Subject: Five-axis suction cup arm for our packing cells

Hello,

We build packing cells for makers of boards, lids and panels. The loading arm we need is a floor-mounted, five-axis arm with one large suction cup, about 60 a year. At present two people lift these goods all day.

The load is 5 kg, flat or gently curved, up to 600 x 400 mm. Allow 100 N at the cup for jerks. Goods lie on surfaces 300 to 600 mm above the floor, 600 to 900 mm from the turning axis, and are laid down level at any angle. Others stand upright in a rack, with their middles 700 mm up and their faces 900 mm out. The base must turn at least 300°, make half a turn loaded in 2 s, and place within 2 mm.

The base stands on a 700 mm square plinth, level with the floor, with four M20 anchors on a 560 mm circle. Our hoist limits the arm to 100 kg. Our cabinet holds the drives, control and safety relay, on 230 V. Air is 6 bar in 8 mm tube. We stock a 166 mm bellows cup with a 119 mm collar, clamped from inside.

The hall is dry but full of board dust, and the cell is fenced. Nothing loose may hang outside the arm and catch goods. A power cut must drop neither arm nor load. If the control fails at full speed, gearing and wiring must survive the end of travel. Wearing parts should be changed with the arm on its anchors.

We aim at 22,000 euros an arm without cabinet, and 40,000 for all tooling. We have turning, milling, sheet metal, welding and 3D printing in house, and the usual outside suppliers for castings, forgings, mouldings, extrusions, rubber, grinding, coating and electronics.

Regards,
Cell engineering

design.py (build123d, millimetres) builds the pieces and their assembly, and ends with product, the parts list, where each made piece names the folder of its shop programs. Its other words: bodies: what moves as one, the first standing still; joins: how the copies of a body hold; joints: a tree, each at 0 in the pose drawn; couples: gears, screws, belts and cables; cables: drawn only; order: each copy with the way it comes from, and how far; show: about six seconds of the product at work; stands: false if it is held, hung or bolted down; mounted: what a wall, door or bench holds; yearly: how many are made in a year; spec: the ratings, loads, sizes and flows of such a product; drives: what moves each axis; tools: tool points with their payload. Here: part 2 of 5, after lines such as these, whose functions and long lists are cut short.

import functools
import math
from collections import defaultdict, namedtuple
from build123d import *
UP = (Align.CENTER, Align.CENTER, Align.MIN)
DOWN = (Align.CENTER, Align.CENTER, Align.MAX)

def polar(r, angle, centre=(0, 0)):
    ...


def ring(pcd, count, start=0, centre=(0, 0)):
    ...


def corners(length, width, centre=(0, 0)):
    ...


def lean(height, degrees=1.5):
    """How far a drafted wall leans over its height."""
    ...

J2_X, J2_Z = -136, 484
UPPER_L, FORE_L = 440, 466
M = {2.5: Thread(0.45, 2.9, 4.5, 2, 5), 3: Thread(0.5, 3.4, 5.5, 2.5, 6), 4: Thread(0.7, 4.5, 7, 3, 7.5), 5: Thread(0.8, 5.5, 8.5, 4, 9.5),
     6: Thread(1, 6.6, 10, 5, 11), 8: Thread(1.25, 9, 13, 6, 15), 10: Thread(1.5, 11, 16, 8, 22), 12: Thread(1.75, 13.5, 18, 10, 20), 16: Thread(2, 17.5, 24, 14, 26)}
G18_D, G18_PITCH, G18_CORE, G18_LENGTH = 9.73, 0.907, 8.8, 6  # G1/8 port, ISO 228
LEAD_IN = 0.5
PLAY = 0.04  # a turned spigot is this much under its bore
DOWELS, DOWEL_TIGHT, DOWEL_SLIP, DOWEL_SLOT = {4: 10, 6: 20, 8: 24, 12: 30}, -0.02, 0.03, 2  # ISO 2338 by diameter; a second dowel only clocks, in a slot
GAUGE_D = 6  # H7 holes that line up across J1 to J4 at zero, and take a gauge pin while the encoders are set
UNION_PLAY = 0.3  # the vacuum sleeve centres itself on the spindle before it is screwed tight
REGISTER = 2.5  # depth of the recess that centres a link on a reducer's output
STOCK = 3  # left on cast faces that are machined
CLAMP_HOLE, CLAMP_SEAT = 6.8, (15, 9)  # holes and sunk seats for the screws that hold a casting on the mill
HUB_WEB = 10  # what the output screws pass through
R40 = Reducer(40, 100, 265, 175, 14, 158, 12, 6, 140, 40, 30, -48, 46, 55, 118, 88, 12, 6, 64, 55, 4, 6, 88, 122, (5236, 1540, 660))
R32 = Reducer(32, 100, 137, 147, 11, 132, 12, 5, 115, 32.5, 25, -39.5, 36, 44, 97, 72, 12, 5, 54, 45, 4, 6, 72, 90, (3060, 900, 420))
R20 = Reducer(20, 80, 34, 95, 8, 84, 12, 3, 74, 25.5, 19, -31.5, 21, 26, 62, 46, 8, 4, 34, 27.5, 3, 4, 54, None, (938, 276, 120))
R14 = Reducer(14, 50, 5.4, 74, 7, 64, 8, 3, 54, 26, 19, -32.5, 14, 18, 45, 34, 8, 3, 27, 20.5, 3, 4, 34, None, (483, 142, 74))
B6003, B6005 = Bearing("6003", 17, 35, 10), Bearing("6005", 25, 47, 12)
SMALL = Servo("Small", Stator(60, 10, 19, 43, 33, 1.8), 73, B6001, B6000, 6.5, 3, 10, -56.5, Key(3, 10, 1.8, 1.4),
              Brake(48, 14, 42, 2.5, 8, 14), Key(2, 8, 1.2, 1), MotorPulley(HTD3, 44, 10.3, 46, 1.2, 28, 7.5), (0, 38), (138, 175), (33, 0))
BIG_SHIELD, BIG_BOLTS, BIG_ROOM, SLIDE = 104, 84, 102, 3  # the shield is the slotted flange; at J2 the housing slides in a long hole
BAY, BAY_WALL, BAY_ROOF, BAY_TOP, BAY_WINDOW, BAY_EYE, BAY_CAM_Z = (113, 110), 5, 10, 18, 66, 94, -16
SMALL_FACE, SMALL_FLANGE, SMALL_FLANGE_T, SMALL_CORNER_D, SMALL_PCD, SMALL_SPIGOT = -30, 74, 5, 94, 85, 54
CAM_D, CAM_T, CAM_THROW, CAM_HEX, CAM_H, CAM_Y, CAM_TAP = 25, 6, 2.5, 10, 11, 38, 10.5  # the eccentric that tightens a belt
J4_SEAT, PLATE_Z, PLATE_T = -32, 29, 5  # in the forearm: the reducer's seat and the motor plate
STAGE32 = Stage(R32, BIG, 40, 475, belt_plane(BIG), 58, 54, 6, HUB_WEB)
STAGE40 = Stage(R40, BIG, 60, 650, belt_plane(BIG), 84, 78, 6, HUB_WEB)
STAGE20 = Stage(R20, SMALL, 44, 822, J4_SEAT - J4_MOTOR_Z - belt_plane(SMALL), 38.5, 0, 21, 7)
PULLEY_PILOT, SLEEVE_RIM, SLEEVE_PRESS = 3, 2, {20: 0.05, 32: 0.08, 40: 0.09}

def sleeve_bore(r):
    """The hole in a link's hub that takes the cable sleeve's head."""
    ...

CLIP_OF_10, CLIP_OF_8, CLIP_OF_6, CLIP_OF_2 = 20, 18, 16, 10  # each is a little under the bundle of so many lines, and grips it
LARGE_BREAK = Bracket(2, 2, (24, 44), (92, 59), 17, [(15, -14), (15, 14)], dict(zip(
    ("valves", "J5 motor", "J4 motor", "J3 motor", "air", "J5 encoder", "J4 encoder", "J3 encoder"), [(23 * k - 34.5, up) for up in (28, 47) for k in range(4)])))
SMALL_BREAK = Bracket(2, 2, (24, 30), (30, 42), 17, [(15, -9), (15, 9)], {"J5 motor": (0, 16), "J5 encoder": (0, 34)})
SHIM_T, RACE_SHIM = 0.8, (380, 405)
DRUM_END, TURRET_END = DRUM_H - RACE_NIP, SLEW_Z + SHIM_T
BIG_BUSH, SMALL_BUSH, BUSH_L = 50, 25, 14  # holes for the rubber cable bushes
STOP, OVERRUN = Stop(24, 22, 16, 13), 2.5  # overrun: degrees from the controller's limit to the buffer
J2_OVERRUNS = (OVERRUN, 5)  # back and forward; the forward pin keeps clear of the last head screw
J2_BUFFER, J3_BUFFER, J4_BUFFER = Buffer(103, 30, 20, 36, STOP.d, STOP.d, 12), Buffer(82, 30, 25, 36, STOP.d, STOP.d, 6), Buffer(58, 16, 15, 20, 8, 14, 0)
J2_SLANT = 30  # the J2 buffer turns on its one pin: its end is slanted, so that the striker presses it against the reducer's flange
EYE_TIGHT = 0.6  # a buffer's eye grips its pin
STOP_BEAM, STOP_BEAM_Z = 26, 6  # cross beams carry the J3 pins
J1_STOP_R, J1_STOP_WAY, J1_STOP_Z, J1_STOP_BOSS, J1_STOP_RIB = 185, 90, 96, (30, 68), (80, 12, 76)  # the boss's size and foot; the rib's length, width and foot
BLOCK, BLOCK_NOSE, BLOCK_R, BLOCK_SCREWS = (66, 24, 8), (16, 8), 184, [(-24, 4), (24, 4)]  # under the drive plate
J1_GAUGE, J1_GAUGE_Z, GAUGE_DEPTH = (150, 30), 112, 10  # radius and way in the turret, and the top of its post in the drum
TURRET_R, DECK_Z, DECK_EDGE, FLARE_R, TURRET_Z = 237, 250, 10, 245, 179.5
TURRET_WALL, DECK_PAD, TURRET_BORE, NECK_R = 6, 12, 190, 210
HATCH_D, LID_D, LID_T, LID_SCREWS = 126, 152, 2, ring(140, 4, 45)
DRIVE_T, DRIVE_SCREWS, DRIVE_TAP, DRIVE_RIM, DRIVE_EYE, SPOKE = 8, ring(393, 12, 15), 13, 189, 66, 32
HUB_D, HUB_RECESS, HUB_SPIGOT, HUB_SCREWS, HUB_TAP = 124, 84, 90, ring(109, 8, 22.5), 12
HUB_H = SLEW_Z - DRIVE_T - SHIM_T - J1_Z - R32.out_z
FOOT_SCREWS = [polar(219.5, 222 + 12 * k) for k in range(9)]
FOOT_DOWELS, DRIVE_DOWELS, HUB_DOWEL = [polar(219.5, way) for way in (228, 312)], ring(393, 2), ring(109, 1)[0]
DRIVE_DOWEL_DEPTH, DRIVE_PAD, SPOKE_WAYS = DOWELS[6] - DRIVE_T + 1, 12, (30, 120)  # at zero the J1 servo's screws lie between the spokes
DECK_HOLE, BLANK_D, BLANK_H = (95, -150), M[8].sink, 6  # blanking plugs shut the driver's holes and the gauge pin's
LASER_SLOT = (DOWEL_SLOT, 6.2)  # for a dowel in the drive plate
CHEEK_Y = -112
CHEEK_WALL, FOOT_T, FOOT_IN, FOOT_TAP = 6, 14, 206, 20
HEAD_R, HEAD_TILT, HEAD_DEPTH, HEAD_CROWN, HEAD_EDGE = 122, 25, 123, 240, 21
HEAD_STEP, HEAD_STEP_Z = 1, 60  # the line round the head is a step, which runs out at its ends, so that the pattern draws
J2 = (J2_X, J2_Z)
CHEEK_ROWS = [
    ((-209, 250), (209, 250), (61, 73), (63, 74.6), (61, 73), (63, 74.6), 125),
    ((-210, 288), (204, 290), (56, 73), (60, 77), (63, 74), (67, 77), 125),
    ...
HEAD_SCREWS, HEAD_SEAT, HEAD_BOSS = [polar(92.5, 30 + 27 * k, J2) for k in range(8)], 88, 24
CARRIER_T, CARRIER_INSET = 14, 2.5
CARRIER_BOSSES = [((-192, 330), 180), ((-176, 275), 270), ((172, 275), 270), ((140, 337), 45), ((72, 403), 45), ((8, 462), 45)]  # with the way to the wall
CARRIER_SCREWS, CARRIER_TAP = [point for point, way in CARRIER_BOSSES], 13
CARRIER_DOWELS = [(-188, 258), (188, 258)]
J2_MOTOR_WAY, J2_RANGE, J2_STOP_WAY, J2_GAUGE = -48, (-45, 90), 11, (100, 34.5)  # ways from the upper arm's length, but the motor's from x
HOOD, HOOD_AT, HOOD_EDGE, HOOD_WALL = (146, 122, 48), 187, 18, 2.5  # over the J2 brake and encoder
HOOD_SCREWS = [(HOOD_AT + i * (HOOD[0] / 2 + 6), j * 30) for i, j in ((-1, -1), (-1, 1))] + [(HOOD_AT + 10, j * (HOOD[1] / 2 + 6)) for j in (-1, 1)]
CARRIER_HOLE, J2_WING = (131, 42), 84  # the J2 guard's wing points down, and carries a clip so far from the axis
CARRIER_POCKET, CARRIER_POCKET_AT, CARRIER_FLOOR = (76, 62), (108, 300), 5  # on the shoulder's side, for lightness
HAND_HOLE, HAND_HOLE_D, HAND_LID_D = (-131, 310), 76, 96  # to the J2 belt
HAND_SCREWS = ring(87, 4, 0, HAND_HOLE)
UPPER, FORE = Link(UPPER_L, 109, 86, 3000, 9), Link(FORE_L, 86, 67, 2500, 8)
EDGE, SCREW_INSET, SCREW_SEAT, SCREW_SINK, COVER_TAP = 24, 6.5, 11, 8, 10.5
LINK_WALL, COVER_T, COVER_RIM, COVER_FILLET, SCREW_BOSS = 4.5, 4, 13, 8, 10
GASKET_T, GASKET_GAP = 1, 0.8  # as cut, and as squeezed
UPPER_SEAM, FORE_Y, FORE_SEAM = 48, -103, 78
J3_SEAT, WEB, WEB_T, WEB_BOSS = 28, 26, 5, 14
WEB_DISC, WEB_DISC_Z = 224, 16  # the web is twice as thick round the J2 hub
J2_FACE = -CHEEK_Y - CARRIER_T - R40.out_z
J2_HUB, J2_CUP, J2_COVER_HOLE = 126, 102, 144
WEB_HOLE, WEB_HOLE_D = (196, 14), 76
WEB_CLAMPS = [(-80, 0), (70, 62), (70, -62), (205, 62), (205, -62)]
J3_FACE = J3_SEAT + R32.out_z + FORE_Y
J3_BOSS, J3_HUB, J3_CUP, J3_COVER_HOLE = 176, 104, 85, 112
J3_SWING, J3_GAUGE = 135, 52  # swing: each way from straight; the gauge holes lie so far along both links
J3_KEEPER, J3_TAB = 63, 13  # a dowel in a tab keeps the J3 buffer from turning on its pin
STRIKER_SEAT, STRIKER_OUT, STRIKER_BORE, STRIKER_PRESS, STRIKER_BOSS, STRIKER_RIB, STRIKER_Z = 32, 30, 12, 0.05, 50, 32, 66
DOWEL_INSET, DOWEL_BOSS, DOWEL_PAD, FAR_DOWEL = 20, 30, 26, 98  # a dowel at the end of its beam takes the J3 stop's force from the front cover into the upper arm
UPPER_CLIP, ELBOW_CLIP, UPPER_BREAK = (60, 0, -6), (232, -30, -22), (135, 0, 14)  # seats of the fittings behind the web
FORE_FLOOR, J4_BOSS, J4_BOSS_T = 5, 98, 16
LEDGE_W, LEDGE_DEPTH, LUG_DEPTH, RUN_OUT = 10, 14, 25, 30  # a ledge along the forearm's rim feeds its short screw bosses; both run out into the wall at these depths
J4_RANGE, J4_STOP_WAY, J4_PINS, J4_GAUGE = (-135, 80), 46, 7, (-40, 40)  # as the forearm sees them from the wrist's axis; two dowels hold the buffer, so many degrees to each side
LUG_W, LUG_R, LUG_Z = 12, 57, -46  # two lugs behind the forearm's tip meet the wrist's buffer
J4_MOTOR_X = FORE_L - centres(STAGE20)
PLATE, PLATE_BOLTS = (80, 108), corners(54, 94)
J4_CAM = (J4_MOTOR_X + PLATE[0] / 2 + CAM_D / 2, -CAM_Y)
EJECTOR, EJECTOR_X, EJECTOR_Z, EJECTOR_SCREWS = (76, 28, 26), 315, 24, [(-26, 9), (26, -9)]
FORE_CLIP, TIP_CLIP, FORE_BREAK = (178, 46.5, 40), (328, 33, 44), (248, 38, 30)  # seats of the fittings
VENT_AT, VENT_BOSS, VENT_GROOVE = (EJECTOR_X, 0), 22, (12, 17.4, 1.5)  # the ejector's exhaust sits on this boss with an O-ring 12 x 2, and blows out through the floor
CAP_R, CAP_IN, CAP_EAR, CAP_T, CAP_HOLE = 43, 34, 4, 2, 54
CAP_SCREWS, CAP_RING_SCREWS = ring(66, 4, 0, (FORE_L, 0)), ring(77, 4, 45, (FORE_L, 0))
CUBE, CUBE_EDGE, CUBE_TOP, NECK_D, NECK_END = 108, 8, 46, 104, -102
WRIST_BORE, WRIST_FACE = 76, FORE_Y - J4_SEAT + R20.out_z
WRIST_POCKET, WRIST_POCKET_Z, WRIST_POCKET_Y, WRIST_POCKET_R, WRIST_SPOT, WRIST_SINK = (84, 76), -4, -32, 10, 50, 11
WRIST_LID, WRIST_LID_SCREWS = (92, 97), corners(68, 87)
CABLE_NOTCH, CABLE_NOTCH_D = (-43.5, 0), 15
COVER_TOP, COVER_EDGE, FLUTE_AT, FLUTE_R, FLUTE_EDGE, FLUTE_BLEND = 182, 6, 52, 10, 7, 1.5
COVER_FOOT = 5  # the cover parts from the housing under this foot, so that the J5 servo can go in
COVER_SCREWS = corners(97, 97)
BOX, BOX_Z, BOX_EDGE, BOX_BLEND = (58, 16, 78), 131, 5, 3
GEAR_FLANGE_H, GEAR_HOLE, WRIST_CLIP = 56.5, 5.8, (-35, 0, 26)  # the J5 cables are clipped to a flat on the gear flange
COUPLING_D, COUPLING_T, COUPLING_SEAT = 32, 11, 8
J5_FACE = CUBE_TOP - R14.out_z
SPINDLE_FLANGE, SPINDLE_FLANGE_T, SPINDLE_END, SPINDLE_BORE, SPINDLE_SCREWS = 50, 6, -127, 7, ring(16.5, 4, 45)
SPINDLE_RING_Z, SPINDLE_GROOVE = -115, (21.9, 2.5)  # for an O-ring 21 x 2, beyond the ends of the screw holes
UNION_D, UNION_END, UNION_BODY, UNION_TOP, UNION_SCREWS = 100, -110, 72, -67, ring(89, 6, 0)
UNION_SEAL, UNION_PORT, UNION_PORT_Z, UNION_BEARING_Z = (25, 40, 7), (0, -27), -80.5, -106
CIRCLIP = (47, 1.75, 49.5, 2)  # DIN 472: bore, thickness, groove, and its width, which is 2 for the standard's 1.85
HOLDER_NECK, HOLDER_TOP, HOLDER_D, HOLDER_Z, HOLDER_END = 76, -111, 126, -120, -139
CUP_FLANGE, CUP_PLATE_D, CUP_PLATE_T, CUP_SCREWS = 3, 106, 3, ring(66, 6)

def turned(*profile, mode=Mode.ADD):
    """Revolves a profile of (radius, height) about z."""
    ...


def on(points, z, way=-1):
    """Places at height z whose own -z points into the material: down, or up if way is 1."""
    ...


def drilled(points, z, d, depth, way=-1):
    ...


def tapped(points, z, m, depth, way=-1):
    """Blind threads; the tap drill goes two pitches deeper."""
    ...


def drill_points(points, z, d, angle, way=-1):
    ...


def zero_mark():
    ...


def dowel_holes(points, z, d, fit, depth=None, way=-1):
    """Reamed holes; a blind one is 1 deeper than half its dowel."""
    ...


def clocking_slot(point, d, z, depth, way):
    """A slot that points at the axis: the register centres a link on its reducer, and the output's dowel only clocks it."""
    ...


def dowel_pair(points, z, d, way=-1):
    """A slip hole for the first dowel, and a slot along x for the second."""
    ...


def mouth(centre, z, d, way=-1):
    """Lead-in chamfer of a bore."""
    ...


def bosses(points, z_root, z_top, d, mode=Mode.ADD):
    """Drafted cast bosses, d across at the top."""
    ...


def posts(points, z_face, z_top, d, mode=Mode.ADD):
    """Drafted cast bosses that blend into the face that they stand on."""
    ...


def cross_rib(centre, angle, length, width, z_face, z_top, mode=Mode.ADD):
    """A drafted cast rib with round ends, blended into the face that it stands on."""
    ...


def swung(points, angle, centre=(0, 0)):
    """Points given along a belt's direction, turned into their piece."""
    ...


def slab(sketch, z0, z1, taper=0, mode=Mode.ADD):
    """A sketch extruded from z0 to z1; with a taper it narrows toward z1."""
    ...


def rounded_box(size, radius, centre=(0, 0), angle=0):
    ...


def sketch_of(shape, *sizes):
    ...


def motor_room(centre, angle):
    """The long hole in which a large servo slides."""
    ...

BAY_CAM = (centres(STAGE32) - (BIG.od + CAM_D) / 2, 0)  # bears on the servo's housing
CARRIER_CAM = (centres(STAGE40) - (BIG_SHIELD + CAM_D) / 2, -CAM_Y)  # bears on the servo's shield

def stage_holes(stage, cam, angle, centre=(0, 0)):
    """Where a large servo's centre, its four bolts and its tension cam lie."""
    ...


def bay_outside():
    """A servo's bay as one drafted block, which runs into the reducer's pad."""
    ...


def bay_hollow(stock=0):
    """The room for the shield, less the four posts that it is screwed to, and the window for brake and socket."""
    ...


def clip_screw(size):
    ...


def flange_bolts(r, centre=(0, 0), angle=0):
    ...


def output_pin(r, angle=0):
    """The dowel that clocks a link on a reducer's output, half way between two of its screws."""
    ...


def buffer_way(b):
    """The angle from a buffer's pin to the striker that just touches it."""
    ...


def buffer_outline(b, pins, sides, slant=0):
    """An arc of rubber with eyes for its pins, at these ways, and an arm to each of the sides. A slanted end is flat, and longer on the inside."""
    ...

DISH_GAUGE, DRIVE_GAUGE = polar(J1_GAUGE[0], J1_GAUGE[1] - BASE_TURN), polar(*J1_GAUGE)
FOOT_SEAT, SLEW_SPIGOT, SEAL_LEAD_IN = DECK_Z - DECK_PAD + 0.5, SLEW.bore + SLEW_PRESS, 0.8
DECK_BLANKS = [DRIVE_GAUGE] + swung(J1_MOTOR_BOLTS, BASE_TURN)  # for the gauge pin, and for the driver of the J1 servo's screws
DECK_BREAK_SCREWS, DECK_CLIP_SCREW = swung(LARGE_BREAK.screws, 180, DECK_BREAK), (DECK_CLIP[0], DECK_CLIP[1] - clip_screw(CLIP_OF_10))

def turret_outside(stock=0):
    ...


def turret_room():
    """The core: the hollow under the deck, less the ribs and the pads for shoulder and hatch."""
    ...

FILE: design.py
def make_turret():
    with BuildPart() as turret:
        add(turret_outside())
        add(turret_room(), mode=Mode.SUBTRACT)
        for points, d in (([(0, 0)], HATCH_D), ([DECK_HOLE], BIG_BUSH), (FOOT_SCREWS, M[8].clear), (LID_SCREWS + DECK_BREAK_SCREWS, 4), ([DECK_CLIP_SCREW], 5), (DECK_BLANKS, BLANK_D)):
            drilled(points, DECK_Z, d, DECK_PAD + 1)
        drilled(FOOT_SCREWS, FOOT_SEAT, M[8].sink, FOOT_SEAT - TURRET_Z)  # the driver passes through the turret's floor
        tapped(DRIVE_SCREWS, TURRET_END, 5, DRIVE_TAP, 1)
        dowel_holes(DRIVE_DOWELS, TURRET_END, 6, DOWEL_TIGHT, DRIVE_DOWEL_DEPTH, 1)
        dowel_holes(FOOT_DOWELS, DECK_Z, 6, DOWEL_TIGHT, DECK_PAD + 1)
    return turret.part


def make_turret_lid():
    with BuildPart() as lid:
        Cylinder(LID_D / 2, LID_T, align=UP)
        drilled(LID_SCREWS, LID_T, M[4].clear, LID_T)
    return lid.part


DRIVE_STOP = polar(BLOCK_R, J1_STOP_WAY + 180)
BLOCK_BOLTS = [(DRIVE_STOP[0] + x, DRIVE_STOP[1] + y) for x, y in BLOCK_SCREWS]


def make_drive_plate():
    with BuildPart() as plate:
        with BuildSketch() as windows:
            Circle(DRIVE_RIM)
            Circle(DRIVE_EYE, mode=Mode.SUBTRACT)
            for angle in SPOKE_WAYS:
                Rectangle(2 * NECK_R, SPOKE, rotation=angle, mode=Mode.SUBTRACT)
            with Locations(DRIVE_STOP):  # the rim is wider over the stop block
                Rectangle(2 * NECK_R, BLOCK[1] + 8, mode=Mode.SUBTRACT)
            with Locations(*DRIVE_DOWELS):
                Circle(DRIVE_PAD, mode=Mode.SUBTRACT)
            fillet(windows.vertices(), 12)
        slab(sketch_of(Circle, NECK_R), 0, DRIVE_T)
        slab(windows.sketch, 0, DRIVE_T, mode=Mode.SUBTRACT)
        for points, d in (([(0, 0)], HUB_SPIGOT + 0.4), (DRIVE_SCREWS, M[5].clear), (HUB_SCREWS, M[6].clear), (BLOCK_BOLTS, M[8].clear), ([DRIVE_GAUGE], GAUGE_D)):
            drilled(points, DRIVE_T, d, DRIVE_T)
        dowel_holes(DRIVE_DOWELS[1:], DRIVE_T, 6, DOWEL_SLIP, DRIVE_T)
        with BuildSketch(), Locations(DRIVE_DOWELS[0], HUB_DOWEL):
            SlotCenterToCenter(*LASER_SLOT)
        extrude(amount=DRIVE_T, mode=Mode.SUBTRACT)
    return plate.part


def shim(bore, od, screws, m, dowels):
    with BuildPart() as sheet:
        tube(bore, od, 0, SHIM_T)
        drilled(screws, SHIM_T, M[m].clear, SHIM_T)
        drilled(dowels, SHIM_T, M[6].clear, SHIM_T)
    return sheet.part


def make_race_shim():
    return shim(*RACE_SHIM, DRIVE_SCREWS, 5, DRIVE_DOWELS)


def make_hub_shim():
    return shim(HUB_SPIGOT + 1, HUB_D, HUB_SCREWS, 6, [HUB_DOWEL])


def make_stop_block():
    length, width, height = BLOCK
    with BuildPart() as block:
        Box(*BLOCK, align=DOWN)
        Box(BLOCK_NOSE[0], width, height + BLOCK_NOSE[1], align=DOWN)
        drilled(BLOCK_SCREWS, 0, 8, height)
    return block.part


def output_bolts(r, angle=0):
    return ring(r.out_pcd, r.out_n, angle)


def drive_hub_profile():
    bore, register, c = sleeve_bore(R32) / 2, R32.out_d / 2, LEAD_IN
    return [(bore, 0), (register, 0), (register, c - REGISTER), (register + c, -REGISTER), (HUB_D / 2 - c, -REGISTER), (HUB_D / 2, c - REGISTER), (HUB_D / 2, HUB_H),
            (HUB_SPIGOT / 2, HUB_H), (HUB_SPIGOT / 2, HUB_H + 3), (HUB_SPIGOT / 2 - 1, HUB_H + 4), (HUB_RECESS / 2, HUB_H + 4), (HUB_RECESS / 2, HUB_WEB), (bore + c, HUB_WEB), (bore, HUB_WEB - c)]


def make_drive_hub():
    with BuildPart() as hub:
        turned(*drive_hub_profile())
        drilled(output_bolts(R32), HUB_WEB, M[5].clear, HUB_WEB)
        tapped(HUB_SCREWS, HUB_H, 6, HUB_TAP)
        clocking_slot(output_pin(R32), R32.pin, 0, HUB_WEB, 1)
        dowel_holes([HUB_DOWEL], HUB_H, 6, DOWEL_TIGHT, DRIVE_DOWEL_DEPTH)
    return hub.part


# ================================================================ shoulder
def cheek_section(row, wall, back):
    """One row of the cheek, from the depth back forward; with a wall, the room inside it."""
    first, last, start1, end1, start2, end2, crown = row
    a, b = Vector(*first), Vector(*last)
    along = (b - a).normalized()

    def side(foot, way, start):  # a flat arc that leaves the back face leaning
        points = ((0.54 * start[0] / start[1] * back, back), (0.385 * start[0], start[1] / 2), start)
        return [foot + along * way * s + Vector(0, 0, depth) for s, depth in points]

    crest = [a + along * end1[0] + Vector(0, 0, end1[1]), (a + b) / 2 + Vector(0, 0, crown), b - along * end2[0] + Vector(0, 0, end2[1])]
    arcs = [Edge.make_three_point_arc(*points) for points in (side(a, 1, start1), crest, side(b, -1, start2)[::-1])]
    inward = Vector(0, 0, 1).cross(along)
    left, front, right = [Edge.make_three_point_arc(*[arc @ t + inward.cross(arc % t) * wall for t in (0, 0.5, 1)]) for arc in arcs]
    blends = [Edge.make_spline([p @ 1, q @ 0], [p % 1, q % 0]) for p, q in ((left, front), (front, right))]
    return Wire([left, blends[0], front, blends[1], right, Edge.make_line(right @ 1, left @ 0)])


@functools.cache
def cheek(wall=0, back=-STOCK):
    """The crowned head and the loft that rises to it from the turret."""
    axis = Plane(origin=(*J2, 0), x_dir=(*polar(1, HEAD_TILT), 0), z_dir=(0, 0, 1))
    with BuildPart(axis) as head:
        with Locations((0, 0, back)):
            Cone(HEAD_R - wall - lean(back), HEAD_R - wall - lean(HEAD_DEPTH + 10), HEAD_DEPTH + 10 - back, align=UP, rotation=(0, 0, -90))
        with Locations((0, 0, HEAD_DEPTH - HEAD_CROWN)):
            Cylinder(HEAD_CROWN - wall, 4 * HEAD_R, rotation=(90, 0, 0), mode=Mode.INTERSECT)
        fillet([edge for edge in head.edges() if edge.bounding_box().min.Z > HEAD_DEPTH / 2], HEAD_EDGE - wall)
        split(bisect_by=Plane(axis.origin, z_dir=axis.y_dir))
    joint = head.faces().filter_by(GeomType.PLANE).sort_by(Axis(axis.origin, axis.y_dir))[0]
    with BuildPart() as whole:
        add(Solid.make_loft([cheek_section(row, wall, back) for row in CHEEK_ROWS] + [joint.outer_wire()]))
        add(head.part)
    return whole.part


def shoulder_outside():
    with BuildPart() as outside:
        add(cheek())
        with Locations((*polar(1.5 * HEAD_STEP, HEAD_TILT + 90, J2), -STOCK)):
            Cone(HEAD_R - HEAD_STEP / 2 + lean(STOCK), HEAD_R - HEAD_STEP / 2 - lean(HEAD_STEP_Z), HEAD_STEP_Z + STOCK, 180, align=(None, None, Align.MIN), rotation=(0, 0, HEAD_TILT))
    return outside.part


def shoulder_room():
    """The hollow of the shell, less its foot flange and bosses."""
    with BuildPart() as room:
        add(cheek(CHEEK_WALL, -3 * STOCK))
        split(bisect_by=Plane(origin=(0, DECK_Z + FOOT_T, 0), z_dir=(0, 1, -lean(1))))
        with Locations(Location((0, DECK_Z - 5, CHEEK_Y), (-90, 0, 0))):
            Cylinder(FOOT_IN, FOOT_T + 9, align=UP)
        bosses(HEAD_SCREWS, HEAD_DEPTH + 5, -4 * STOCK, HEAD_BOSS - 0.6, Mode.SUBTRACT)
        ribs = [(point, math.degrees(math.atan2(point[1] - J2_Z, point[0] - J2_X)), 9) for point in HEAD_SCREWS] + [(*boss, 15) for boss in CARRIER_BOSSES]
        for point, way, width in ribs:
            slab(Pos(*polar(16, way, point)) * Rot(0, 0, way) * sketch_of(SlotCenterToCenter, 32, width + 2 * lean(HEAD_DEPTH, 1.1)), HEAD_DEPTH, -4 * STOCK, 1.1, Mode.SUBTRACT)
    return room.part


FOOT = Plane(origin=(0, DECK_Z, CHEEK_Y), x_dir=(1, 0, 0), z_dir=(0, 1, 0))  # the deck, as the shoulder sees it


def make_shoulder_housing():
    with BuildPart() as shell:
        add(shoulder_outside())
        add(shoulder_room(), mode=Mode.SUBTRACT)
        split(bisect_by=Plane.XY)
        drilled(HEAD_SCREWS, 0, M[10].clear, HEAD_DEPTH, 1)
        drilled(HEAD_SCREWS, 0, *CLAMP_SEAT, 1)
        drill_points(HEAD_SCREWS, CLAMP_SEAT[1], CLAMP_SEAT[0], 118, 1)
        drilled(HEAD_SCREWS, HEAD_SEAT, M[10].sink, HEAD_DEPTH, 1)
        tapped(CARRIER_SCREWS, 0, 6, CARRIER_TAP, 1)
        dowel_pair(CARRIER_DOWELS, 0, 6, 1)
        with Locations(FOOT):
            tapped(FOOT_SCREWS, 0, 8, FOOT_TAP, 1)
            drill_points(FOOT_SCREWS, FOOT_TAP + 2 * M[8].pitch, 8 - M[8].pitch, 140, 1)
            dowel_pair(FOOT_DOWELS, 0, 6, 1)
    return shell.part


J2_MOTOR, J2_MOTOR_BOLTS, J2_CAM = stage_holes(STAGE40, CARRIER_CAM, J2_MOTOR_WAY, J2)
J2_STOP_WAYS = [90 + J2_STOP_WAY + end + way * (overrun + buffer_way(J2_BUFFER)) for end, way, overrun in zip(J2_RANGE, (-1, 1), J2_OVERRUNS)]
J2_STOPS = [polar(J2_BUFFER.r, way, J2) for way in J2_STOP_WAYS]
CARRIER_GAUGE = polar(J2_GAUGE[0], 90 + J2_GAUGE[1], J2)
HOOD_BOLTS, J2_CABLE_HOLE = swung(HOOD_SCREWS, J2_MOTOR_WAY, J2), swung([CARRIER_HOLE], J2_MOTOR_WAY, J2)[0]


def carrier_outline():
    """The cheek's back face, drawn in a little."""
    radius = HEAD_R - CARRIER_INSET
    ends = [(Vector(*row[0]), Vector(*row[1])) for row in CHEEK_ROWS]
    left, right = ([pair[k] + (pair[1 - k] - pair[k]).normalized() * CARRIER_INSET + Vector(0, 0.5) for pair in ends] for k in (0, 1))
    with BuildSketch(mode=Mode.PRIVATE) as outline:
        with BuildLine():
            head = CenterArc(J2, radius, HEAD_TILT, 180)
            Spline(*right, head @ 0)
            Spline(*left, head @ 1)
            Line(left[0], right[0])
        make_face()
    return outline.sketch


def make_shoulder_carrier():
    with BuildPart() as carrier:
        slab(carrier_outline(), -CARRIER_T, 0)
        slab(motor_room(J2_MOTOR, J2_MOTOR_WAY), -CARRIER_T, 0, mode=Mode.SUBTRACT)
        slab(rounded_box(CARRIER_POCKET, 22, CARRIER_POCKET_AT), CARRIER_FLOOR - CARRIER_T, 0, mode=Mode.SUBTRACT)
        for points, d in (([J2], R40.body), ([HAND_HOLE], HAND_HOLE_D), ([J2_CABLE_HOLE], SMALL_BUSH), (CARRIER_SCREWS, M[6].clear), (CARRIER_DOWELS, 6 + DOWEL_TIGHT), (HEAD_SCREWS, 10), (J2_STOPS, STOP.m),
                          (flange_bolts(R40, J2, J2_MOTOR_WAY) + J2_MOTOR_BOLTS, 6), ([J2_CAM], 5), (HOOD_BOLTS, 4), (HAND_SCREWS, 3), ([CARRIER_GAUGE], GAUGE_D)):
            drilled(points, 0, d, CARRIER_T)
        mouth(J2, -CARRIER_T, R40.body, 1)
    return carrier.part


def make_shoulder_buffer():
    with BuildPart() as rubber:
        slab(buffer_outline(J2_BUFFER, [0], [1], J2_SLANT), -J2_BUFFER.t / 2, J2_BUFFER.t / 2)
    return rubber.part


def make_shoulder_lid():
    with BuildPart() as lid:
        with Locations(HAND_HOLE):
            Cylinder(HAND_LID_D / 2, LID_T, align=UP)
        drilled(HAND_SCREWS, LID_T, M[3].clear, LID_T)
    return lid.part


def make_shoulder_motor_cover():
    length, width, height = HOOD
    with BuildPart() as room:
        slab(rounded_box((length - 2 * HOOD_WALL, width - 2 * HOOD_WALL), HOOD_EDGE - HOOD_WALL - 4, (HOOD_AT, 0)), 0, height - HOOD_WALL)
        fillet(room.edges().group_by(Axis.Z)[-1], 8)
    with BuildPart() as hood:
        slab(rounded_box((length, width), HOOD_EDGE - 4, (HOOD_AT, 0)), 0, height)
        fillet(hood.edges().group_by(Axis.Z)[-1], 8 + HOOD_WALL)
        with on(HOOD_SCREWS, 4):
            Cylinder(7.5, 4, align=DOWN)
        add(room.part, mode=Mode.SUBTRACT)
        drilled(HOOD_SCREWS, 4, M[4].clear, 4)
    return hood.part


# ================================================================ links
def waist_centre(link):
    x = ((link.waist + link.r1) ** 2 - (link.waist + link.r2) ** 2 + link.length ** 2) / (2 * link.length)
    return Vector(x, math.sqrt((link.waist + link.r1) ** 2 - x * x))


def tangent_points(link, inset):
    centre, end = waist_centre(link), Vector(link.length, 0)
    return centre.normalized() * (link.r1 - inset), end + (centre - end).normalized() * (link.r2 - inset)


def link_outline(link, inset=0):
    a, b = [(point.X, point.Y) for point in tangent_points(link, inset)]
    with BuildSketch(mode=Mode.PRIVATE) as outline:
        with BuildLine():
            ThreePointArc(a, (inset - link.r1, 0), (a[0], -a[1]))
            RadiusArc((a[0], -a[1]), (b[0], -b[1]), link.waist + inset)
            ThreePointArc((b[0], -b[1]), (link.length + link.r2 - inset, 0), b)
            RadiusArc(b, a, link.waist + inset)
        make_face()
    return outline.sketch


def half_width(link, x, inset):
    centre = waist_centre(link)
    return centre.Y - math.sqrt((link.waist + inset) ** 2 - (x - centre.X) ** 2)


def cover_screws(link):
    """Evenly spaced along both sides, and every 45 degrees round the ends."""
    step = link.length / link.spaces
    side = [(k * step, half_width(link, k * step, SCREW_INSET)) for k in range(1, link.spaces)]
    first = [polar(link.r1 - SCREW_INSET, 90 + 45 * k) for k in range(5)]
    second = [polar(link.r2 - SCREW_INSET, 45 * k - 90, (link.length, 0)) for k in range(5)]
    return first + [(x, -y) for x, y in side] + second + side[::-1]


def chamber(link, rim, floor, radius, lugs=None):
    """A link's drafted room from past its rim down to its floor, less the lugs for the cover screws; plain ones are bosses down to the floor."""
    past = math.copysign(2 * STOCK, rim - floor)
    with BuildPart() as room:
        slab(link_outline(link, LINK_WALL - lean(abs(past), 1.05)), rim + past, floor, 1.05)
        fillet(room.edges().group_by(Axis.Z)[0 if past > 0 else -1], radius)
        if lugs:
            add(lugs, mode=Mode.SUBTRACT)
        else:
            bosses(cover_screws(link), floor - past, rim + 2 * past, SCREW_BOSS - 0.5, Mode.SUBTRACT)
    return room.part


def cover_room(link, pads, beams):
    """The hollow of a cover whose rim is at z = 0; pads: (points, diameter, height of their ends) inside it; beams: where they cross it."""
    with BuildPart() as room:
        slab(link_outline(link, COVER_RIM - lean(2 * STOCK, 2)), -2 * STOCK, EDGE - COVER_T, 2)
        fillet(room.edges().group_by(Axis.Z)[-1], COVER_FILLET)
        for points, d, z in pads:
            posts(points, EDGE - COVER_T, z, d, Mode.SUBTRACT)
        for x in beams:
            cross_rib((x, 0), 90, 2 * link.r1, STOP_BEAM, EDGE - COVER_T, STOP_BEAM_Z, Mode.SUBTRACT)
    return room.part


def cover_outside(link):
    with BuildPart() as cover:
        slab(link_outline(link, -lean(STOCK)), -STOCK, EDGE, 1.5)
        fillet(cover.edges().group_by(Axis.Z)[-1], EDGE)
    return cover.part


def link_cover(link, pads=(), beams=()):
    with BuildPart() as cover:
        add(cover_outside(link))
        add(cover_room(link, pads, beams), mode=Mode.SUBTRACT)
        split(bisect_by=Plane.XY)
        drilled(cover_screws(link), 0, M[4].clear, EDGE, 1)
        drilled(cover_screws(link), SCREW_SEAT, SCREW_SINK, EDGE, 1)
    return cover.part


def link_gasket(link):
    with BuildPart() as gasket:
        slab(link_outline(link, 0.5), 0, GASKET_T)
        slab(link_outline(link, COVER_RIM - 1), 0, GASKET_T, mode=Mode.SUBTRACT)
        drilled(cover_screws(link), GASKET_T, M[4].clear, GASKET_T)
    return gasket.part

def link_hub(r, face, way, pin):
    """Register, dowel slot, screw holes and sleeve bore where a link sits on a reducer's output; way: from that face into the link."""
    clocking_slot(pin, r.pin, face, HUB_WEB, way)
    drilled([(0, 0)], face, r.out_d, REGISTER, -way)
    mouth((0, 0), face - way * REGISTER, r.out_d, way)
    drilled([(0, 0)], face, sleeve_bore(r), HUB_WEB, way)
    drilled(output_bolts(r), face, M[r.out_m].clear, HUB_WEB, way)


ELBOW = (UPPER_L, 0)
J3_MOTOR, J3_MOTOR_BOLTS, J3_CAM = stage_holes(STAGE32, BAY_CAM, 180, ELBOW)
J3_BAY = Location((*ELBOW, J3_SEAT), 180)
UPPER_RIM, UPPER_PARTING = UPPER_SEAM - GASKET_GAP, WEB - WEB_T / 2
UPPER_POSTS = [([(x, y + side * clip_screw(size))], z, 5) for (x, y, z), size, side in ((UPPER_CLIP, CLIP_OF_8, 1), (ELBOW_CLIP, CLIP_OF_6, -1))]
UPPER_POSTS += [(swung(LARGE_BREAK.screws, 0, UPPER_BREAK), UPPER_BREAK[2], 4)]
POST_TAP = 11  # of the posts for the harness's fittings, which are listed with their height and thread
STRIKER, ELBOW_STOP, ELBOW_KEEPER = polar(J2_BUFFER.r, J2_STOP_WAY), (UPPER_L - J3_BUFFER.r, 0), (UPPER_L - J3_KEEPER, 0)
FRONT_COVER_BEAMS = [ELBOW_STOP[0]]
COVER_DOWELS = [(x, -half_width(UPPER, x, DOWEL_INSET)) for x in (ELBOW_STOP[0], FAR_DOWEL)]
UPPER_PIN, UPPER_GAUGE, ELBOW_GAUGE = output_pin(R40, -120), polar(*J2_GAUGE), (UPPER_L - J3_GAUGE, J3_GAUGE)
FRONT_COVER_PADS = [(COVER_DOWELS, DOWEL_PAD, -2 * STOCK - 1), ([ELBOW_GAUGE, ELBOW_KEEPER], 20, STOP_BEAM_Z + 2)]


def upper_arm_cup(stock=0):
    """The hollow of the J2 hub."""
    with BuildPart() as cup:
        bosses([(0, 0)], WEB_DISC_Z - 1, J2_FACE - HUB_WEB - stock, J2_CUP)
    return cup.part


def upper_arm_casting(stock=0):
    """An I-section: the web lies near the front, with the J2 hub and the J3 servo's bay standing out of it."""
    bulge, under = lean(UPPER_RIM + UPPER_PARTING, 1.05), WEB - WEB_T
    with BuildPart() as front:
        add(chamber(UPPER, UPPER_RIM, WEB, 3))
        posts([(0, 0)], WEB, UPPER_RIM + 20, J2_HUB, Mode.SUBTRACT)
        for x, y in COVER_DOWELS:  # these bosses run out into the wall
            slab(Pos(x, y - DOWEL_INSET / 2) * sketch_of(SlotCenterToCenter, DOWEL_INSET, DOWEL_BOSS + 2 * lean(UPPER_RIM - under), 90), under, UPPER_RIM + 20, 1.5, Mode.SUBTRACT)
        bosses([ELBOW], under, J3_SEAT, J3_BOSS, Mode.SUBTRACT)
        bosses([ELBOW], under, J3_SEAT + stock, R32.od - 2, Mode.SUBTRACT)
        with Locations(J3_BAY):
            add(bay_outside(), mode=Mode.SUBTRACT)
    with BuildPart() as rear:
        add(chamber(UPPER, -UPPER_RIM, under, 3))
        posts([ELBOW], under, WEB_BOSS, J3_BOSS, Mode.SUBTRACT)
        bosses([J3_CAM], under, J3_SEAT + BAY_CAM_Z - stock, 14, Mode.SUBTRACT)
        posts([(0, 0)], under, WEB_DISC_Z, WEB_DISC, Mode.SUBTRACT)
        for points, z, m in UPPER_POSTS:
            posts(points, WEB_DISC_Z if points[0][0] < WEB_DISC / 2 else under, z - stock, 12, Mode.SUBTRACT)
    with BuildPart() as arm:
        slab(link_outline(UPPER, -bulge), UPPER_PARTING, -UPPER_RIM - stock, 1.05)
        slab(link_outline(UPPER, -bulge), UPPER_PARTING, UPPER_RIM + stock, math.degrees(math.atan(bulge / (UPPER_RIM - UPPER_PARTING))))
        add([front.part, rear.part], mode=Mode.SUBTRACT)
        bosses([(0, 0)], UPPER_PARTING, J2_FACE + REGISTER + stock, J2_HUB + 1)
        cross_rib(polar(J2_BUFFER.r - STRIKER_RIB / 2, J2_STOP_WAY), J2_STOP_WAY, STRIKER_RIB, STRIKER_RIB, WEB, STRIKER_Z - 2)
        posts([STRIKER], WEB, STRIKER_Z + stock, STRIKER_BOSS)
        for z in (WEB + 1, under - 1):  # the window in the web, drafted both ways
            bosses([WEB_HOLE], z, UPPER_PARTING, WEB_HOLE_D, Mode.SUBTRACT)
    return arm.part


def make_upper_arm_body():
    with BuildPart() as arm:
        add(upper_arm_casting())
        add(upper_arm_cup(), mode=Mode.SUBTRACT)
        with Locations(J3_BAY):
            add(bay_hollow(), mode=Mode.SUBTRACT)
        link_hub(R40, J2_FACE, -1, UPPER_PIN)
        dowel_holes(COVER_DOWELS, UPPER_RIM, 12, DOWEL_TIGHT)
        drilled([STRIKER], STRIKER_Z, STOP.d, STRIKER_SEAT)
        mouth(STRIKER, STRIKER_Z, STOP.d)
        drilled([UPPER_GAUGE], WEB, GAUGE_D, WEB - WEB_DISC_Z)
        drilled(WEB_CLAMPS, WEB, CLAMP_HOLE, WEB - WEB_DISC_Z)
        drilled([ELBOW], J3_SEAT, R32.od + 2, UPPER_SEAM, 1)
        drilled([ELBOW], J3_SEAT, R32.body, J3_SEAT - WEB_BOSS)
        mouth(ELBOW, J3_SEAT, R32.body)
        drilled(flange_bolts(R32, ELBOW), J3_SEAT, 5, J3_SEAT - WEB_BOSS)
        drilled(J3_MOTOR_BOLTS, J3_SEAT, 6, BAY_TOP, 1)
        tapped([J3_CAM], J3_SEAT + BAY_CAM_Z, 5, CAM_TAP, 1)
        for points, z, m in UPPER_POSTS:
            if m == 5:
                tapped(points, z, m, POST_TAP, 1)
            else:
                drilled(points, z, m, WEB - z, 1)
        for way in (1, -1):
            tapped(cover_screws(UPPER), -way * UPPER_RIM, 4, COVER_TAP, way)
    return arm.part


def make_upper_arm_front_cover():
    with BuildPart() as cover:
        add(link_cover(UPPER, FRONT_COVER_PADS, FRONT_COVER_BEAMS))
        for points, d in (([(0, 0)], J2_COVER_HOLE), ([ELBOW], J3_COVER_HOLE), ([STRIKER], STOP.d + 2), ([ELBOW_STOP], STOP.m), ([ELBOW_KEEPER], 6 + DOWEL_TIGHT), ([UPPER_GAUGE], GAUGE_D + 2), ([ELBOW_GAUGE], GAUGE_D)):
            drilled(points, EDGE, d, EDGE)
        dowel_pair(COVER_DOWELS, 0, 12, 1)
    return cover.part


def striker_profile():
    r, seat, bore, c = STOP.d / 2, (STOP.d + STRIKER_PRESS) / 2, STRIKER_BORE / 2, LEAD_IN
    return [(bore, -STRIKER_SEAT), (seat - c, -STRIKER_SEAT), (seat, 1.5 - STRIKER_SEAT), (seat, 0), (r, 1), (r, STRIKER_OUT - 1), (r - 1, STRIKER_OUT), (bore, STRIKER_OUT)]


def make_striker():
    with BuildPart() as pin:
        turned(*striker_profile())
    return pin.part


def make_elbow_buffer():
    with BuildPart() as rubber:
        with BuildSketch():
            add(buffer_outline(J3_BUFFER, [0], [-1, 1]))
            with Locations((J3_KEEPER, 0)):
                Circle(J3_TAB / 2)
                Rectangle(J3_TAB / 2, J3_TAB, align=(Align.MIN, Align.CENTER))
                Circle((6 - EYE_TIGHT) / 2, mode=Mode.SUBTRACT)
        extrude(amount=J3_BUFFER.t)
    return rubber.part


def make_upper_arm_rear_cover():
    return link_cover(UPPER)


def make_upper_arm_gasket():
    return link_gasket(UPPER)


WRIST = (FORE_L, 0)
FORE_RIM, FORE_STOP, FORE_BOSS_Z = FORE_SEAM - GASKET_GAP, (J3_BUFFER.r, 0), 15
FORE_PIN, FORE_GAUGES = output_pin(R32, 90), [(J3_GAUGE, J3_GAUGE), (FORE_L + J4_GAUGE[0], J4_GAUGE[1])]
LUG_WAYS = [J4_STOP_WAY + end + way * (OVERRUN + J4_PINS + buffer_way(J4_BUFFER)) for end, way in zip(J4_RANGE, (-1, 1))]
PLATE_BOSSES = [(J4_MOTOR_X + x, y) for x, y in PLATE_BOLTS] + [J4_CAM]
EJECTOR_BOSSES = [(EJECTOR_X + x, y) for x, y in EJECTOR_SCREWS]
FORE_POSTS = [([(x, y + side * clip_screw(size))], z, 5) for (x, y, z), size, side in ((FORE_CLIP, CLIP_OF_6, -1), (TIP_CLIP, CLIP_OF_2, 1))] + [(swung(SMALL_BREAK.screws, 0, FORE_BREAK), FORE_BREAK[2], 4)]
FORE_COVER_PADS = [([WRIST], 2 * CAP_R, EDGE - 7)]


def forearm_lugs():
    """The ledge along the forearm's rim, with the bosses of the cover screws hanging from it."""
    top, wall = FORE_RIM + 4 * STOCK, link_outline(FORE, LINK_WALL - lean(STOCK, RUN_OUT))
    ledge_foot, lug_foot = FORE_RIM - LEDGE_DEPTH - STOCK, FORE_RIM - LUG_DEPTH - STOCK
    with BuildPart() as ledge:
        slab(link_outline(FORE), ledge_foot, top)
        slab(link_outline(FORE, LEDGE_W - lean(top - FORE_RIM, 1.05)), top, ledge_foot, 1.05, Mode.SUBTRACT)
        slab(wall, ledge_foot, FORE_RIM, RUN_OUT, Mode.SUBTRACT)
    with BuildPart() as lugs:
        bosses(cover_screws(FORE), lug_foot, top, SCREW_BOSS - 0.5)
        slab(wall, lug_foot, FORE_RIM, RUN_OUT, Mode.SUBTRACT)
        add(ledge.part)
    return lugs.part


def forearm_room(stock=0):
    """The hollow of the tray, of the J3 hub and of the J4 boss, less the posts that carry the fittings."""
    with BuildPart() as room:
        add(chamber(FORE, FORE_RIM, FORE_FLOOR, EDGE - FORE_FLOOR, forearm_lugs()))
        for points, z, d in ((PLATE_BOSSES, PLATE_Z + stock, 12), (EJECTOR_BOSSES, EJECTOR_Z + stock, 11), *[(points, z + stock, 2 * m + 2) for points, z, m in FORE_POSTS],
                             ([VENT_AT], EJECTOR_Z + stock, VENT_BOSS), (FORE_GAUGES, FORE_BOSS_Z, 14)):
            posts(points, FORE_FLOOR, z, d, Mode.SUBTRACT)
        cross_rib(FORE_STOP, 90, 2 * FORE.r1, STOP_BEAM, FORE_FLOOR, FORE_BOSS_Z, Mode.SUBTRACT)
        bosses([(0, 0)], 2 * FORE_FLOOR, J3_FACE + HUB_WEB + stock, J3_CUP)
        bosses([WRIST], 2 * FORE_FLOOR, J4_SEAT + J4_BOSS_T, R20.body + 4)
    return room.part


def forearm_outside(stock=0):
    """A tray with a rounded back; the J3 hub and the J4 boss, with its two stop lugs, stand out of its floor."""
    with BuildPart() as arm:
        slab(link_outline(FORE, -lean(stock, 1.05)), FORE_RIM + stock, 0, 1.05)
        fillet(arm.edges().group_by(Axis.Z)[0], EDGE)
        posts([(0, 0)], 0, J3_FACE - REGISTER - stock, J3_HUB)
        bosses([WRIST], 2 * FORE_FLOOR, J4_SEAT - stock, J4_BOSS)
        for way in LUG_WAYS:
            slab(Pos(*polar(LUG_R - LUG_W / 2, way, WRIST)) * Rot(0, 0, way) * sketch_of(SlotCenterToCenter, LUG_W, LUG_W + 2 * lean(EDGE - LUG_Z)), EDGE, LUG_Z, 1.5)
    return arm.part


def make_forearm_body():
    with BuildPart() as arm:
        add(forearm_outside())
        add(forearm_room(), mode=Mode.SUBTRACT)
        link_hub(R32, J3_FACE, 1, FORE_PIN)
        drilled([WRIST], J4_SEAT, J4_BOSS + 4, J4_SEAT - LUG_Z)
        drilled([WRIST], J4_SEAT, R20.body, J4_BOSS_T, 1)
        mouth(WRIST, J4_SEAT, R20.body, 1)
        tapped(flange_bolts(R20, WRIST), J4_SEAT, 3, 9.5, 1)
        tapped(cover_screws(FORE), FORE_RIM, 4, COVER_TAP)
        tapped(PLATE_BOSSES, PLATE_Z, 5, 12)
        tapped(EJECTOR_BOSSES, EJECTOR_Z, 4, 11)
        for points, z, m in FORE_POSTS:
            tapped(points, z, m, POST_TAP)
        drilled([FORE_STOP], 0, STOP.m, FORE_BOSS_Z, 1)
        drilled(FORE_GAUGES, 0, GAUGE_D, FORE_BOSS_Z, 1)
        drilled([VENT_AT], 0, G18_CORE, EJECTOR_Z, 1)
        drilled([VENT_AT], 0, G18_D, G18_LENGTH + 2, 1)
    return arm.part


def make_forearm_cover():
    with BuildPart() as cover:
        add(link_cover(FORE, FORE_COVER_PADS))
        drilled([WRIST], EDGE, CAP_HOLE, EDGE)
        drilled(CAP_SCREWS + CAP_RING_SCREWS, EDGE, 2.5, EDGE)
    return cover.part


def make_forearm_gasket():
    return link_gasket(FORE)


def cap_outline(grow):
    with BuildSketch(mode=Mode.PRIVATE) as outline:
        with Locations(WRIST):
            Circle(CAP_IN + grow)
        with Locations(*CAP_SCREWS):
            Circle(CAP_EAR + grow)
    return outline.sketch


def make_wrist_cap():
    with BuildPart() as cap:
        slab(cap_outline(-0.15), 0, CAP_T)
        drilled(CAP_SCREWS, CAP_T, M[2.5].clear, CAP_T)
    return cap.part


def make_wrist_cap_ring():
    with BuildPart() as rim:
        with Locations(WRIST):
            Cylinder(CAP_R, CAP_T, align=UP)
        slab(cap_outline(0.15), 0, CAP_T, mode=Mode.SUBTRACT)
        drilled(CAP_RING_SCREWS, CAP_T, M[2.5].clear, CAP_T)
    return rim.part


SMALL_BOLTS = ring(SMALL_PCD, 4, 45)


def make_motor_plate():
    with BuildPart() as plate:
        with BuildSketch():
            RectangleRounded(*PLATE, 6)
            Circle(SMALL_SPIGOT / 2 + 0.15, mode=Mode.SUBTRACT)
            with Locations(*PLATE_BOLTS):
                SlotCenterToCenter(3 * SLIDE, M[5].clear, mode=Mode.SUBTRACT)
        extrude(amount=PLATE_T)
        drilled(SMALL_BOLTS, PLATE_T, 4, PLATE_T)
    return plate.part


def make_tension_cam():
    with BuildPart() as cam:
        with Locations((0, CAM_THROW)):
            Cylinder(CAM_D / 2, CAM_T, align=UP)
        with BuildSketch():
            RegularPolygon(CAM_HEX / 2, 6, major_radius=False)
        extrude(amount=CAM_H)
        drilled([(0, 0)], CAM_H, M[5].clear, CAM_H)
    return cam.part


# ================================================================ wrist
WRIST_BACK = Plane(origin=(0, CUBE / 2, WRIST_POCKET_Z), x_dir=(1, 0, 0), z_dir=(0, 1, 0))
WRIST_SEAT = Plane(origin=(0, WRIST_FACE, 0), x_dir=(1, 0, 0), z_dir=(0, 1, 0))
WRIST_FRONT = WRIST_SEAT.offset(-CUBE / 2 - WRIST_FACE)
WRIST_PINS, WRIST_GAUGE = [polar(J4_BUFFER.r, 180 - J4_STOP_WAY + side * J4_PINS) for side in (-1, 1)], (-J4_GAUGE[0], J4_GAUGE[1])  # on the front face
NOTCH_END, GEAR_TAP, UNION_TAP = -6, 11, 11  # the motor screws' tap drill runs through into the pocket
WRIST_SLOT = DOWELS[R20.pin] / 2 + 0.5  # depth of the slot for the J4 output's dowel


def make_wrist_housing():
    with BuildPart() as wrist:
        slab(rounded_box((CUBE, CUBE), CUBE_EDGE), -CUBE / 2, CUBE_TOP)
        slab(sketch_of(Circle, NECK_D / 2), NECK_END, 0)
        with BuildSketch(WRIST_BACK):
            RectangleRounded(*WRIST_POCKET, WRIST_POCKET_R)
        extrude(amount=WRIST_POCKET_Y - CUBE / 2, mode=Mode.SUBTRACT)
        drilled([(0, 0)], NECK_END, WRIST_BORE, WRIST_POCKET_Z - WRIST_POCKET[1] / 2 - NECK_END + 2, 1)
        drilled([(0, 0)], CUBE_TOP, R14.od, CUBE_TOP - J5_FACE + 6)
        mouth((0, 0), NECK_END, WRIST_BORE, 1)
        mouth((0, 0), CUBE_TOP, R14.od)
        drilled([CABLE_NOTCH], CUBE_TOP, CABLE_NOTCH_D, CUBE_TOP - NOTCH_END)
        tapped(SMALL_BOLTS + COVER_SCREWS, CUBE_TOP, 4, GEAR_TAP)
        tapped(UNION_SCREWS, NECK_END, 4, UNION_TAP, 1)
        with Locations(WRIST_SEAT):
            drilled([(0, 0)], 0, R20.out_d, REGISTER)
            mouth((0, 0), -CUBE / 2 - WRIST_FACE, R20.out_d, 1)
            drilled([(0, 0)], STAGE20.link_web, WRIST_SPOT, WRIST_POCKET_Y - WRIST_FACE - STAGE20.link_web, 1)
            drilled(output_bolts(R20), STAGE20.link_web, WRIST_SINK, WRIST_POCKET_Y - WRIST_FACE - STAGE20.link_web, 1)
            drilled([(0, 0)], 0, sleeve_bore(R20), STAGE20.link_web, 1)
            drilled(output_bolts(R20), 0, M[4].clear, STAGE20.link_web, 1)
            clocking_slot(output_pin(R20), R20.pin, 0, WRIST_SLOT, 1)
        with Locations(WRIST_FRONT):
            dowel_holes(WRIST_PINS, 0, J4_BUFFER.pin, DOWEL_TIGHT, way=1)
            drilled([WRIST_GAUGE], 0, GAUGE_D, GAUGE_DEPTH, 1)
        with Locations(WRIST_BACK):
            tapped(WRIST_LID_SCREWS, 0, 3, 7.5)
    return wrist.part


def make_wrist_buffer():
    with BuildPart() as rubber:
        slab(buffer_outline(J4_BUFFER, [-J4_PINS, J4_PINS], [-1, 1]), 0, J4_BUFFER.t)
    return rubber.part


def make_wrist_lid():
    with BuildPart() as lid:
        slab(rounded_box(WRIST_LID, 6), 0, LID_T)
        drilled(WRIST_LID_SCREWS, LID_T, M[3].clear, LID_T)
    return lid.part


def fluted(wall):
    with BuildSketch(mode=Mode.PRIVATE) as outline:
        Rectangle(CUBE - 2 * wall, CUBE - 2 * wall)
        with Locations(*corners(2 * FLUTE_AT, 2 * FLUTE_AT)):
            Circle(FLUTE_R + wall, mode=Mode.SUBTRACT)
        fillet(outline.vertices(), FLUTE_EDGE - wall)
    return outline.sketch


def motor_cover_body(wall):
    with BuildPart() as box:  # the terminal box, which gives the motor's leads their room
        with BuildSketch(Plane(origin=(0, 4 - CUBE / 2, BOX_Z), x_dir=(1, 0, 0), z_dir=(0, -1, 0))):
            RectangleRounded(BOX[0] + 1 - 2 * wall, BOX[2] + 1 - 2 * wall, BOX_EDGE + 3 - wall)
        extrude(amount=BOX[1] + 4 - wall, taper=5)
        fillet(box.edges().group_by(Axis.Y)[0], BOX_EDGE - wall)
    with BuildPart() as body:
        slab(fluted(wall), CUBE_TOP, COVER_TOP - wall)
        fillet(body.edges().group_by(Axis.Z)[-1], COVER_EDGE - wall)
        add(box.part)
        if not wall:
            fillet(body.faces().filter_by(Plane.XZ).sort_by(Axis.Y)[1].inner_wires()[0].edges(), BOX_BLEND)
    return body.part


def motor_cover_foot():
    """The flutes end on it in rounded pockets, which seat the screws."""
    with BuildPart() as pocket:
        Cylinder(FLUTE_R + 0.1, 4 * FLUTE_BLEND, align=UP)
        fillet(pocket.edges().group_by(Axis.Z)[0], FLUTE_BLEND)
    with BuildPart() as foot:
        slab(rounded_box((CUBE, CUBE), CUBE_EDGE), CUBE_TOP, CUBE_TOP + COVER_FOOT + FLUTE_BLEND)
        with on(corners(2 * FLUTE_AT, 2 * FLUTE_AT), CUBE_TOP + COVER_FOOT):
            add(pocket.part, mode=Mode.SUBTRACT)
    return foot.part


def make_wrist_motor_cover():
    with BuildPart() as cover:
        add(motor_cover_body(0))
        add(motor_cover_foot())
        add(motor_cover_body(HOOD_WALL), mode=Mode.SUBTRACT)
        drilled(COVER_SCREWS, CUBE_TOP + COVER_FOOT, M[4].clear, COVER_FOOT)
    return cover.part


def square_flange():
    with BuildSketch(mode=Mode.PRIVATE) as outline:
        Circle(SMALL_CORNER_D / 2)
        Rectangle(SMALL_FLANGE, SMALL_FLANGE, mode=Mode.INTERSECT)
    return outline.sketch


GEAR_BOLTS = flange_bolts(R14, angle=22.5)
GEAR_FLAT = Plane(origin=WRIST_CLIP, x_dir=(0, 0, 1), z_dir=(-1, 0, 0))
GEAR_CLIP, GEAR_CLIP_TAP = (0, clip_screw(CLIP_OF_2)), 15


def gear_flange_outline():
    with BuildSketch(mode=Mode.PRIVATE) as outline:
        add(square_flange())
        with Locations(WRIST_CLIP[:2]):
            Rectangle(SMALL_FLANGE, 2 * SMALL_FLANGE, align=(Align.MAX, Align.CENTER), mode=Mode.SUBTRACT)
    return outline.sketch


def make_gear_flange():
    with BuildPart() as flange:
        slab(gear_flange_outline(), 0, GEAR_FLANGE_H)
        with Locations(GEAR_FLAT):
            drilled([GEAR_CLIP], 0, 5, GEAR_CLIP_TAP)
        drilled([(0, 0)], GEAR_FLANGE_H, R14.body, GEAR_FLANGE_H)
        mouth((0, 0), GEAR_FLANGE_H, R14.body)
        mouth((0, 0), 0, R14.body, 1)
        drilled(SMALL_BOLTS, GEAR_FLANGE_H, GEAR_HOLE, GEAR_FLANGE_H)
        tapped(GEAR_BOLTS, 0, 3, 7, 1)
    return flange.part


def input_bolts(r):
    return ring(r.in_pcd, 6, 30)


def keyway(key, bore, z0, z1):
    """A hub's keyway, toward +x."""
    with Locations((0, 0, z0)):
        Box(bore / 2 + key.in_hub, key.width, z1 - z0, align=(Align.MIN, Align.CENTER, Align.MIN), mode=Mode.SUBTRACT)


def coupling_profile():
    bore, pilot, c = SMALL.shaft_d / 2, R14.in_d / 2, LEAD_IN
    return [(bore, 0), (pilot, 0), (pilot, c - PULLEY_PILOT), (pilot + c, -PULLEY_PILOT), (COUPLING_D / 2, -PULLEY_PILOT), (COUPLING_D / 2, COUPLING_T - c),
            (COUPLING_D / 2 - c, COUPLING_T), (bore + c, COUPLING_T), (bore, COUPLING_T - c)]


def make_coupling():
    with BuildPart() as coupling:
        turned(*coupling_profile())
        keyway(SMALL.key, SMALL.shaft_d, 0, COUPLING_T)
        drilled(input_bolts(R14), COUPLING_T, M[3].clear, COUPLING_T)
        drilled(input_bolts(R14), COUPLING_T, M[3].sink, COUPLING_T - COUPLING_SEAT)
    return coupling.part


SPINDLE_CENTRE = 7  # depth of the 60 degree centre
SPINDLE_PIN = output_pin(R14, -45)
UNION_MARK, HOLDER_MARK = (Plane(origin=(0, d / 2, z), x_dir=(1, 0, 0), z_dir=(0, 1, 0)) for d, z in ((UNION_D, NECK_END - 3), (HOLDER_D, HOLDER_Z - 6)))
SPINDLE_R, SPINDLE_SEAT, SPINDLE_TAP, SPINDLE_HOLLOW = (B6005.bore - PLAY) / 2, (B6005.bore + 0.01) / 2, 7.5, UNION_PORT_Z + 4


def spindle_profile():
    r, flange, (groove, width), under = SPINDLE_R, SPINDLE_FLANGE / 2, SPINDLE_GROOVE, J5_FACE - SPINDLE_FLANGE_T
    return [(0, SPINDLE_END + SPINDLE_CENTRE), (lean(SPINDLE_CENTRE, 30), SPINDLE_END), (r - 0.8, SPINDLE_END), (r, SPINDLE_END + 2), (r, SPINDLE_RING_Z - width / 2), (groove / 2, SPINDLE_RING_Z - width / 2),
            (groove / 2, SPINDLE_RING_Z + width / 2), (r, SPINDLE_RING_Z + width / 2), (r, HOLDER_TOP + 1), (SPINDLE_SEAT, HOLDER_TOP + 2), (SPINDLE_SEAT, under), (flange, under), (flange, J5_FACE + REGISTER),
            (R14.out_d / 2 + LEAD_IN, J5_FACE + REGISTER), (R14.out_d / 2, J5_FACE + REGISTER - LEAD_IN), (R14.out_d / 2, J5_FACE),
            (sleeve_bore(R14) / 2, J5_FACE), (sleeve_bore(R14) / 2, J5_FACE - 2), (0, J5_FACE - 2)]


def make_vacuum_spindle():
    with BuildPart() as spindle:
        turned(*spindle_profile())
        drilled([(0, 0)], SPINDLE_END, SPINDLE_BORE, SPINDLE_HOLLOW - SPINDLE_END, 1)
        with Locations((0, 0, UNION_PORT_Z)):
            Cylinder(2.5, SPINDLE_FLANGE, rotation=(90, 0, 0), mode=Mode.SUBTRACT)
        drilled(output_bolts(R14), J5_FACE, M[3].clear, SPINDLE_FLANGE_T)
        clocking_slot(SPINDLE_PIN, R14.pin, J5_FACE, SPINDLE_FLANGE_T, -1)
        tapped(SPINDLE_SCREWS, SPINDLE_END, 4, SPINDLE_TAP, 1)
    return spindle.part


UNION_SEALS = (UNION_BEARING_Z + B6005.width + 1, UNION_TOP - 1 - UNION_SEAL[2])
UNION_LAND, UNION_SINK, UNION_PLUG = 28, 4.5, 6
UNION_SIDE = Plane(origin=(0, -UNION_BODY / 2, UNION_PORT_Z), x_dir=(1, 0, 0), z_dir=(0, -1, 0))


def union_profile():
    c, bearing, seal, spigot, top = LEAD_IN, B6005.od / 2, UNION_SEAL[1] / 2, (WRIST_BORE - UNION_PLAY) / 2, UNION_BEARING_Z + B6005.width
    return [(bearing + c, UNION_END), (UNION_D / 2 - 2, UNION_END), (UNION_D / 2, UNION_END + 2), (UNION_D / 2, NECK_END), (spigot, NECK_END), (spigot, NECK_END + 5),
            (UNION_BODY / 2, NECK_END + 7), (UNION_BODY / 2, UNION_TOP), (seal + c, UNION_TOP), (seal, UNION_TOP - 1), (seal, UNION_SEALS[1]), (UNION_LAND / 2, UNION_SEALS[1]),
            (UNION_LAND / 2, UNION_SEALS[0] + UNION_SEAL[2]), (seal, UNION_SEALS[0] + UNION_SEAL[2]), (seal, top + 1), (seal + c, top), (bearing, top), (bearing, UNION_BEARING_Z),
            (CIRCLIP[2] / 2, UNION_BEARING_Z), (CIRCLIP[2] / 2, UNION_BEARING_Z - CIRCLIP[3]), (bearing, UNION_BEARING_Z - CIRCLIP[3]), (bearing, UNION_END + c)]


def make_vacuum_sleeve():
    with BuildPart() as sleeve:
        turned(*union_profile())
        drilled(UNION_SCREWS, UNION_END, M[4].clear, NECK_END - UNION_END, 1)
        drilled(UNION_SCREWS, UNION_END, M[4].sink, UNION_SINK, 1)
        drilled([UNION_PORT], UNION_TOP, G18_D, 8)
        drilled([UNION_PORT], UNION_TOP, G18_CORE, UNION_TOP - UNION_PORT_Z + 1)
        with Locations(UNION_SIDE):  # the cross hole to the spindle; a set screw with thread sealant plugs its mouth
            drilled([(0, 0)], 0, UNION_PLUG - 1, UNION_BODY / 2)
            drilled([(0, 0)], 0, UNION_PLUG, 6)
        with Locations(UNION_MARK):
            zero_mark()
    return sleeve.part


HOLDER_FOOT = HOLDER_END - CUP_FLANGE
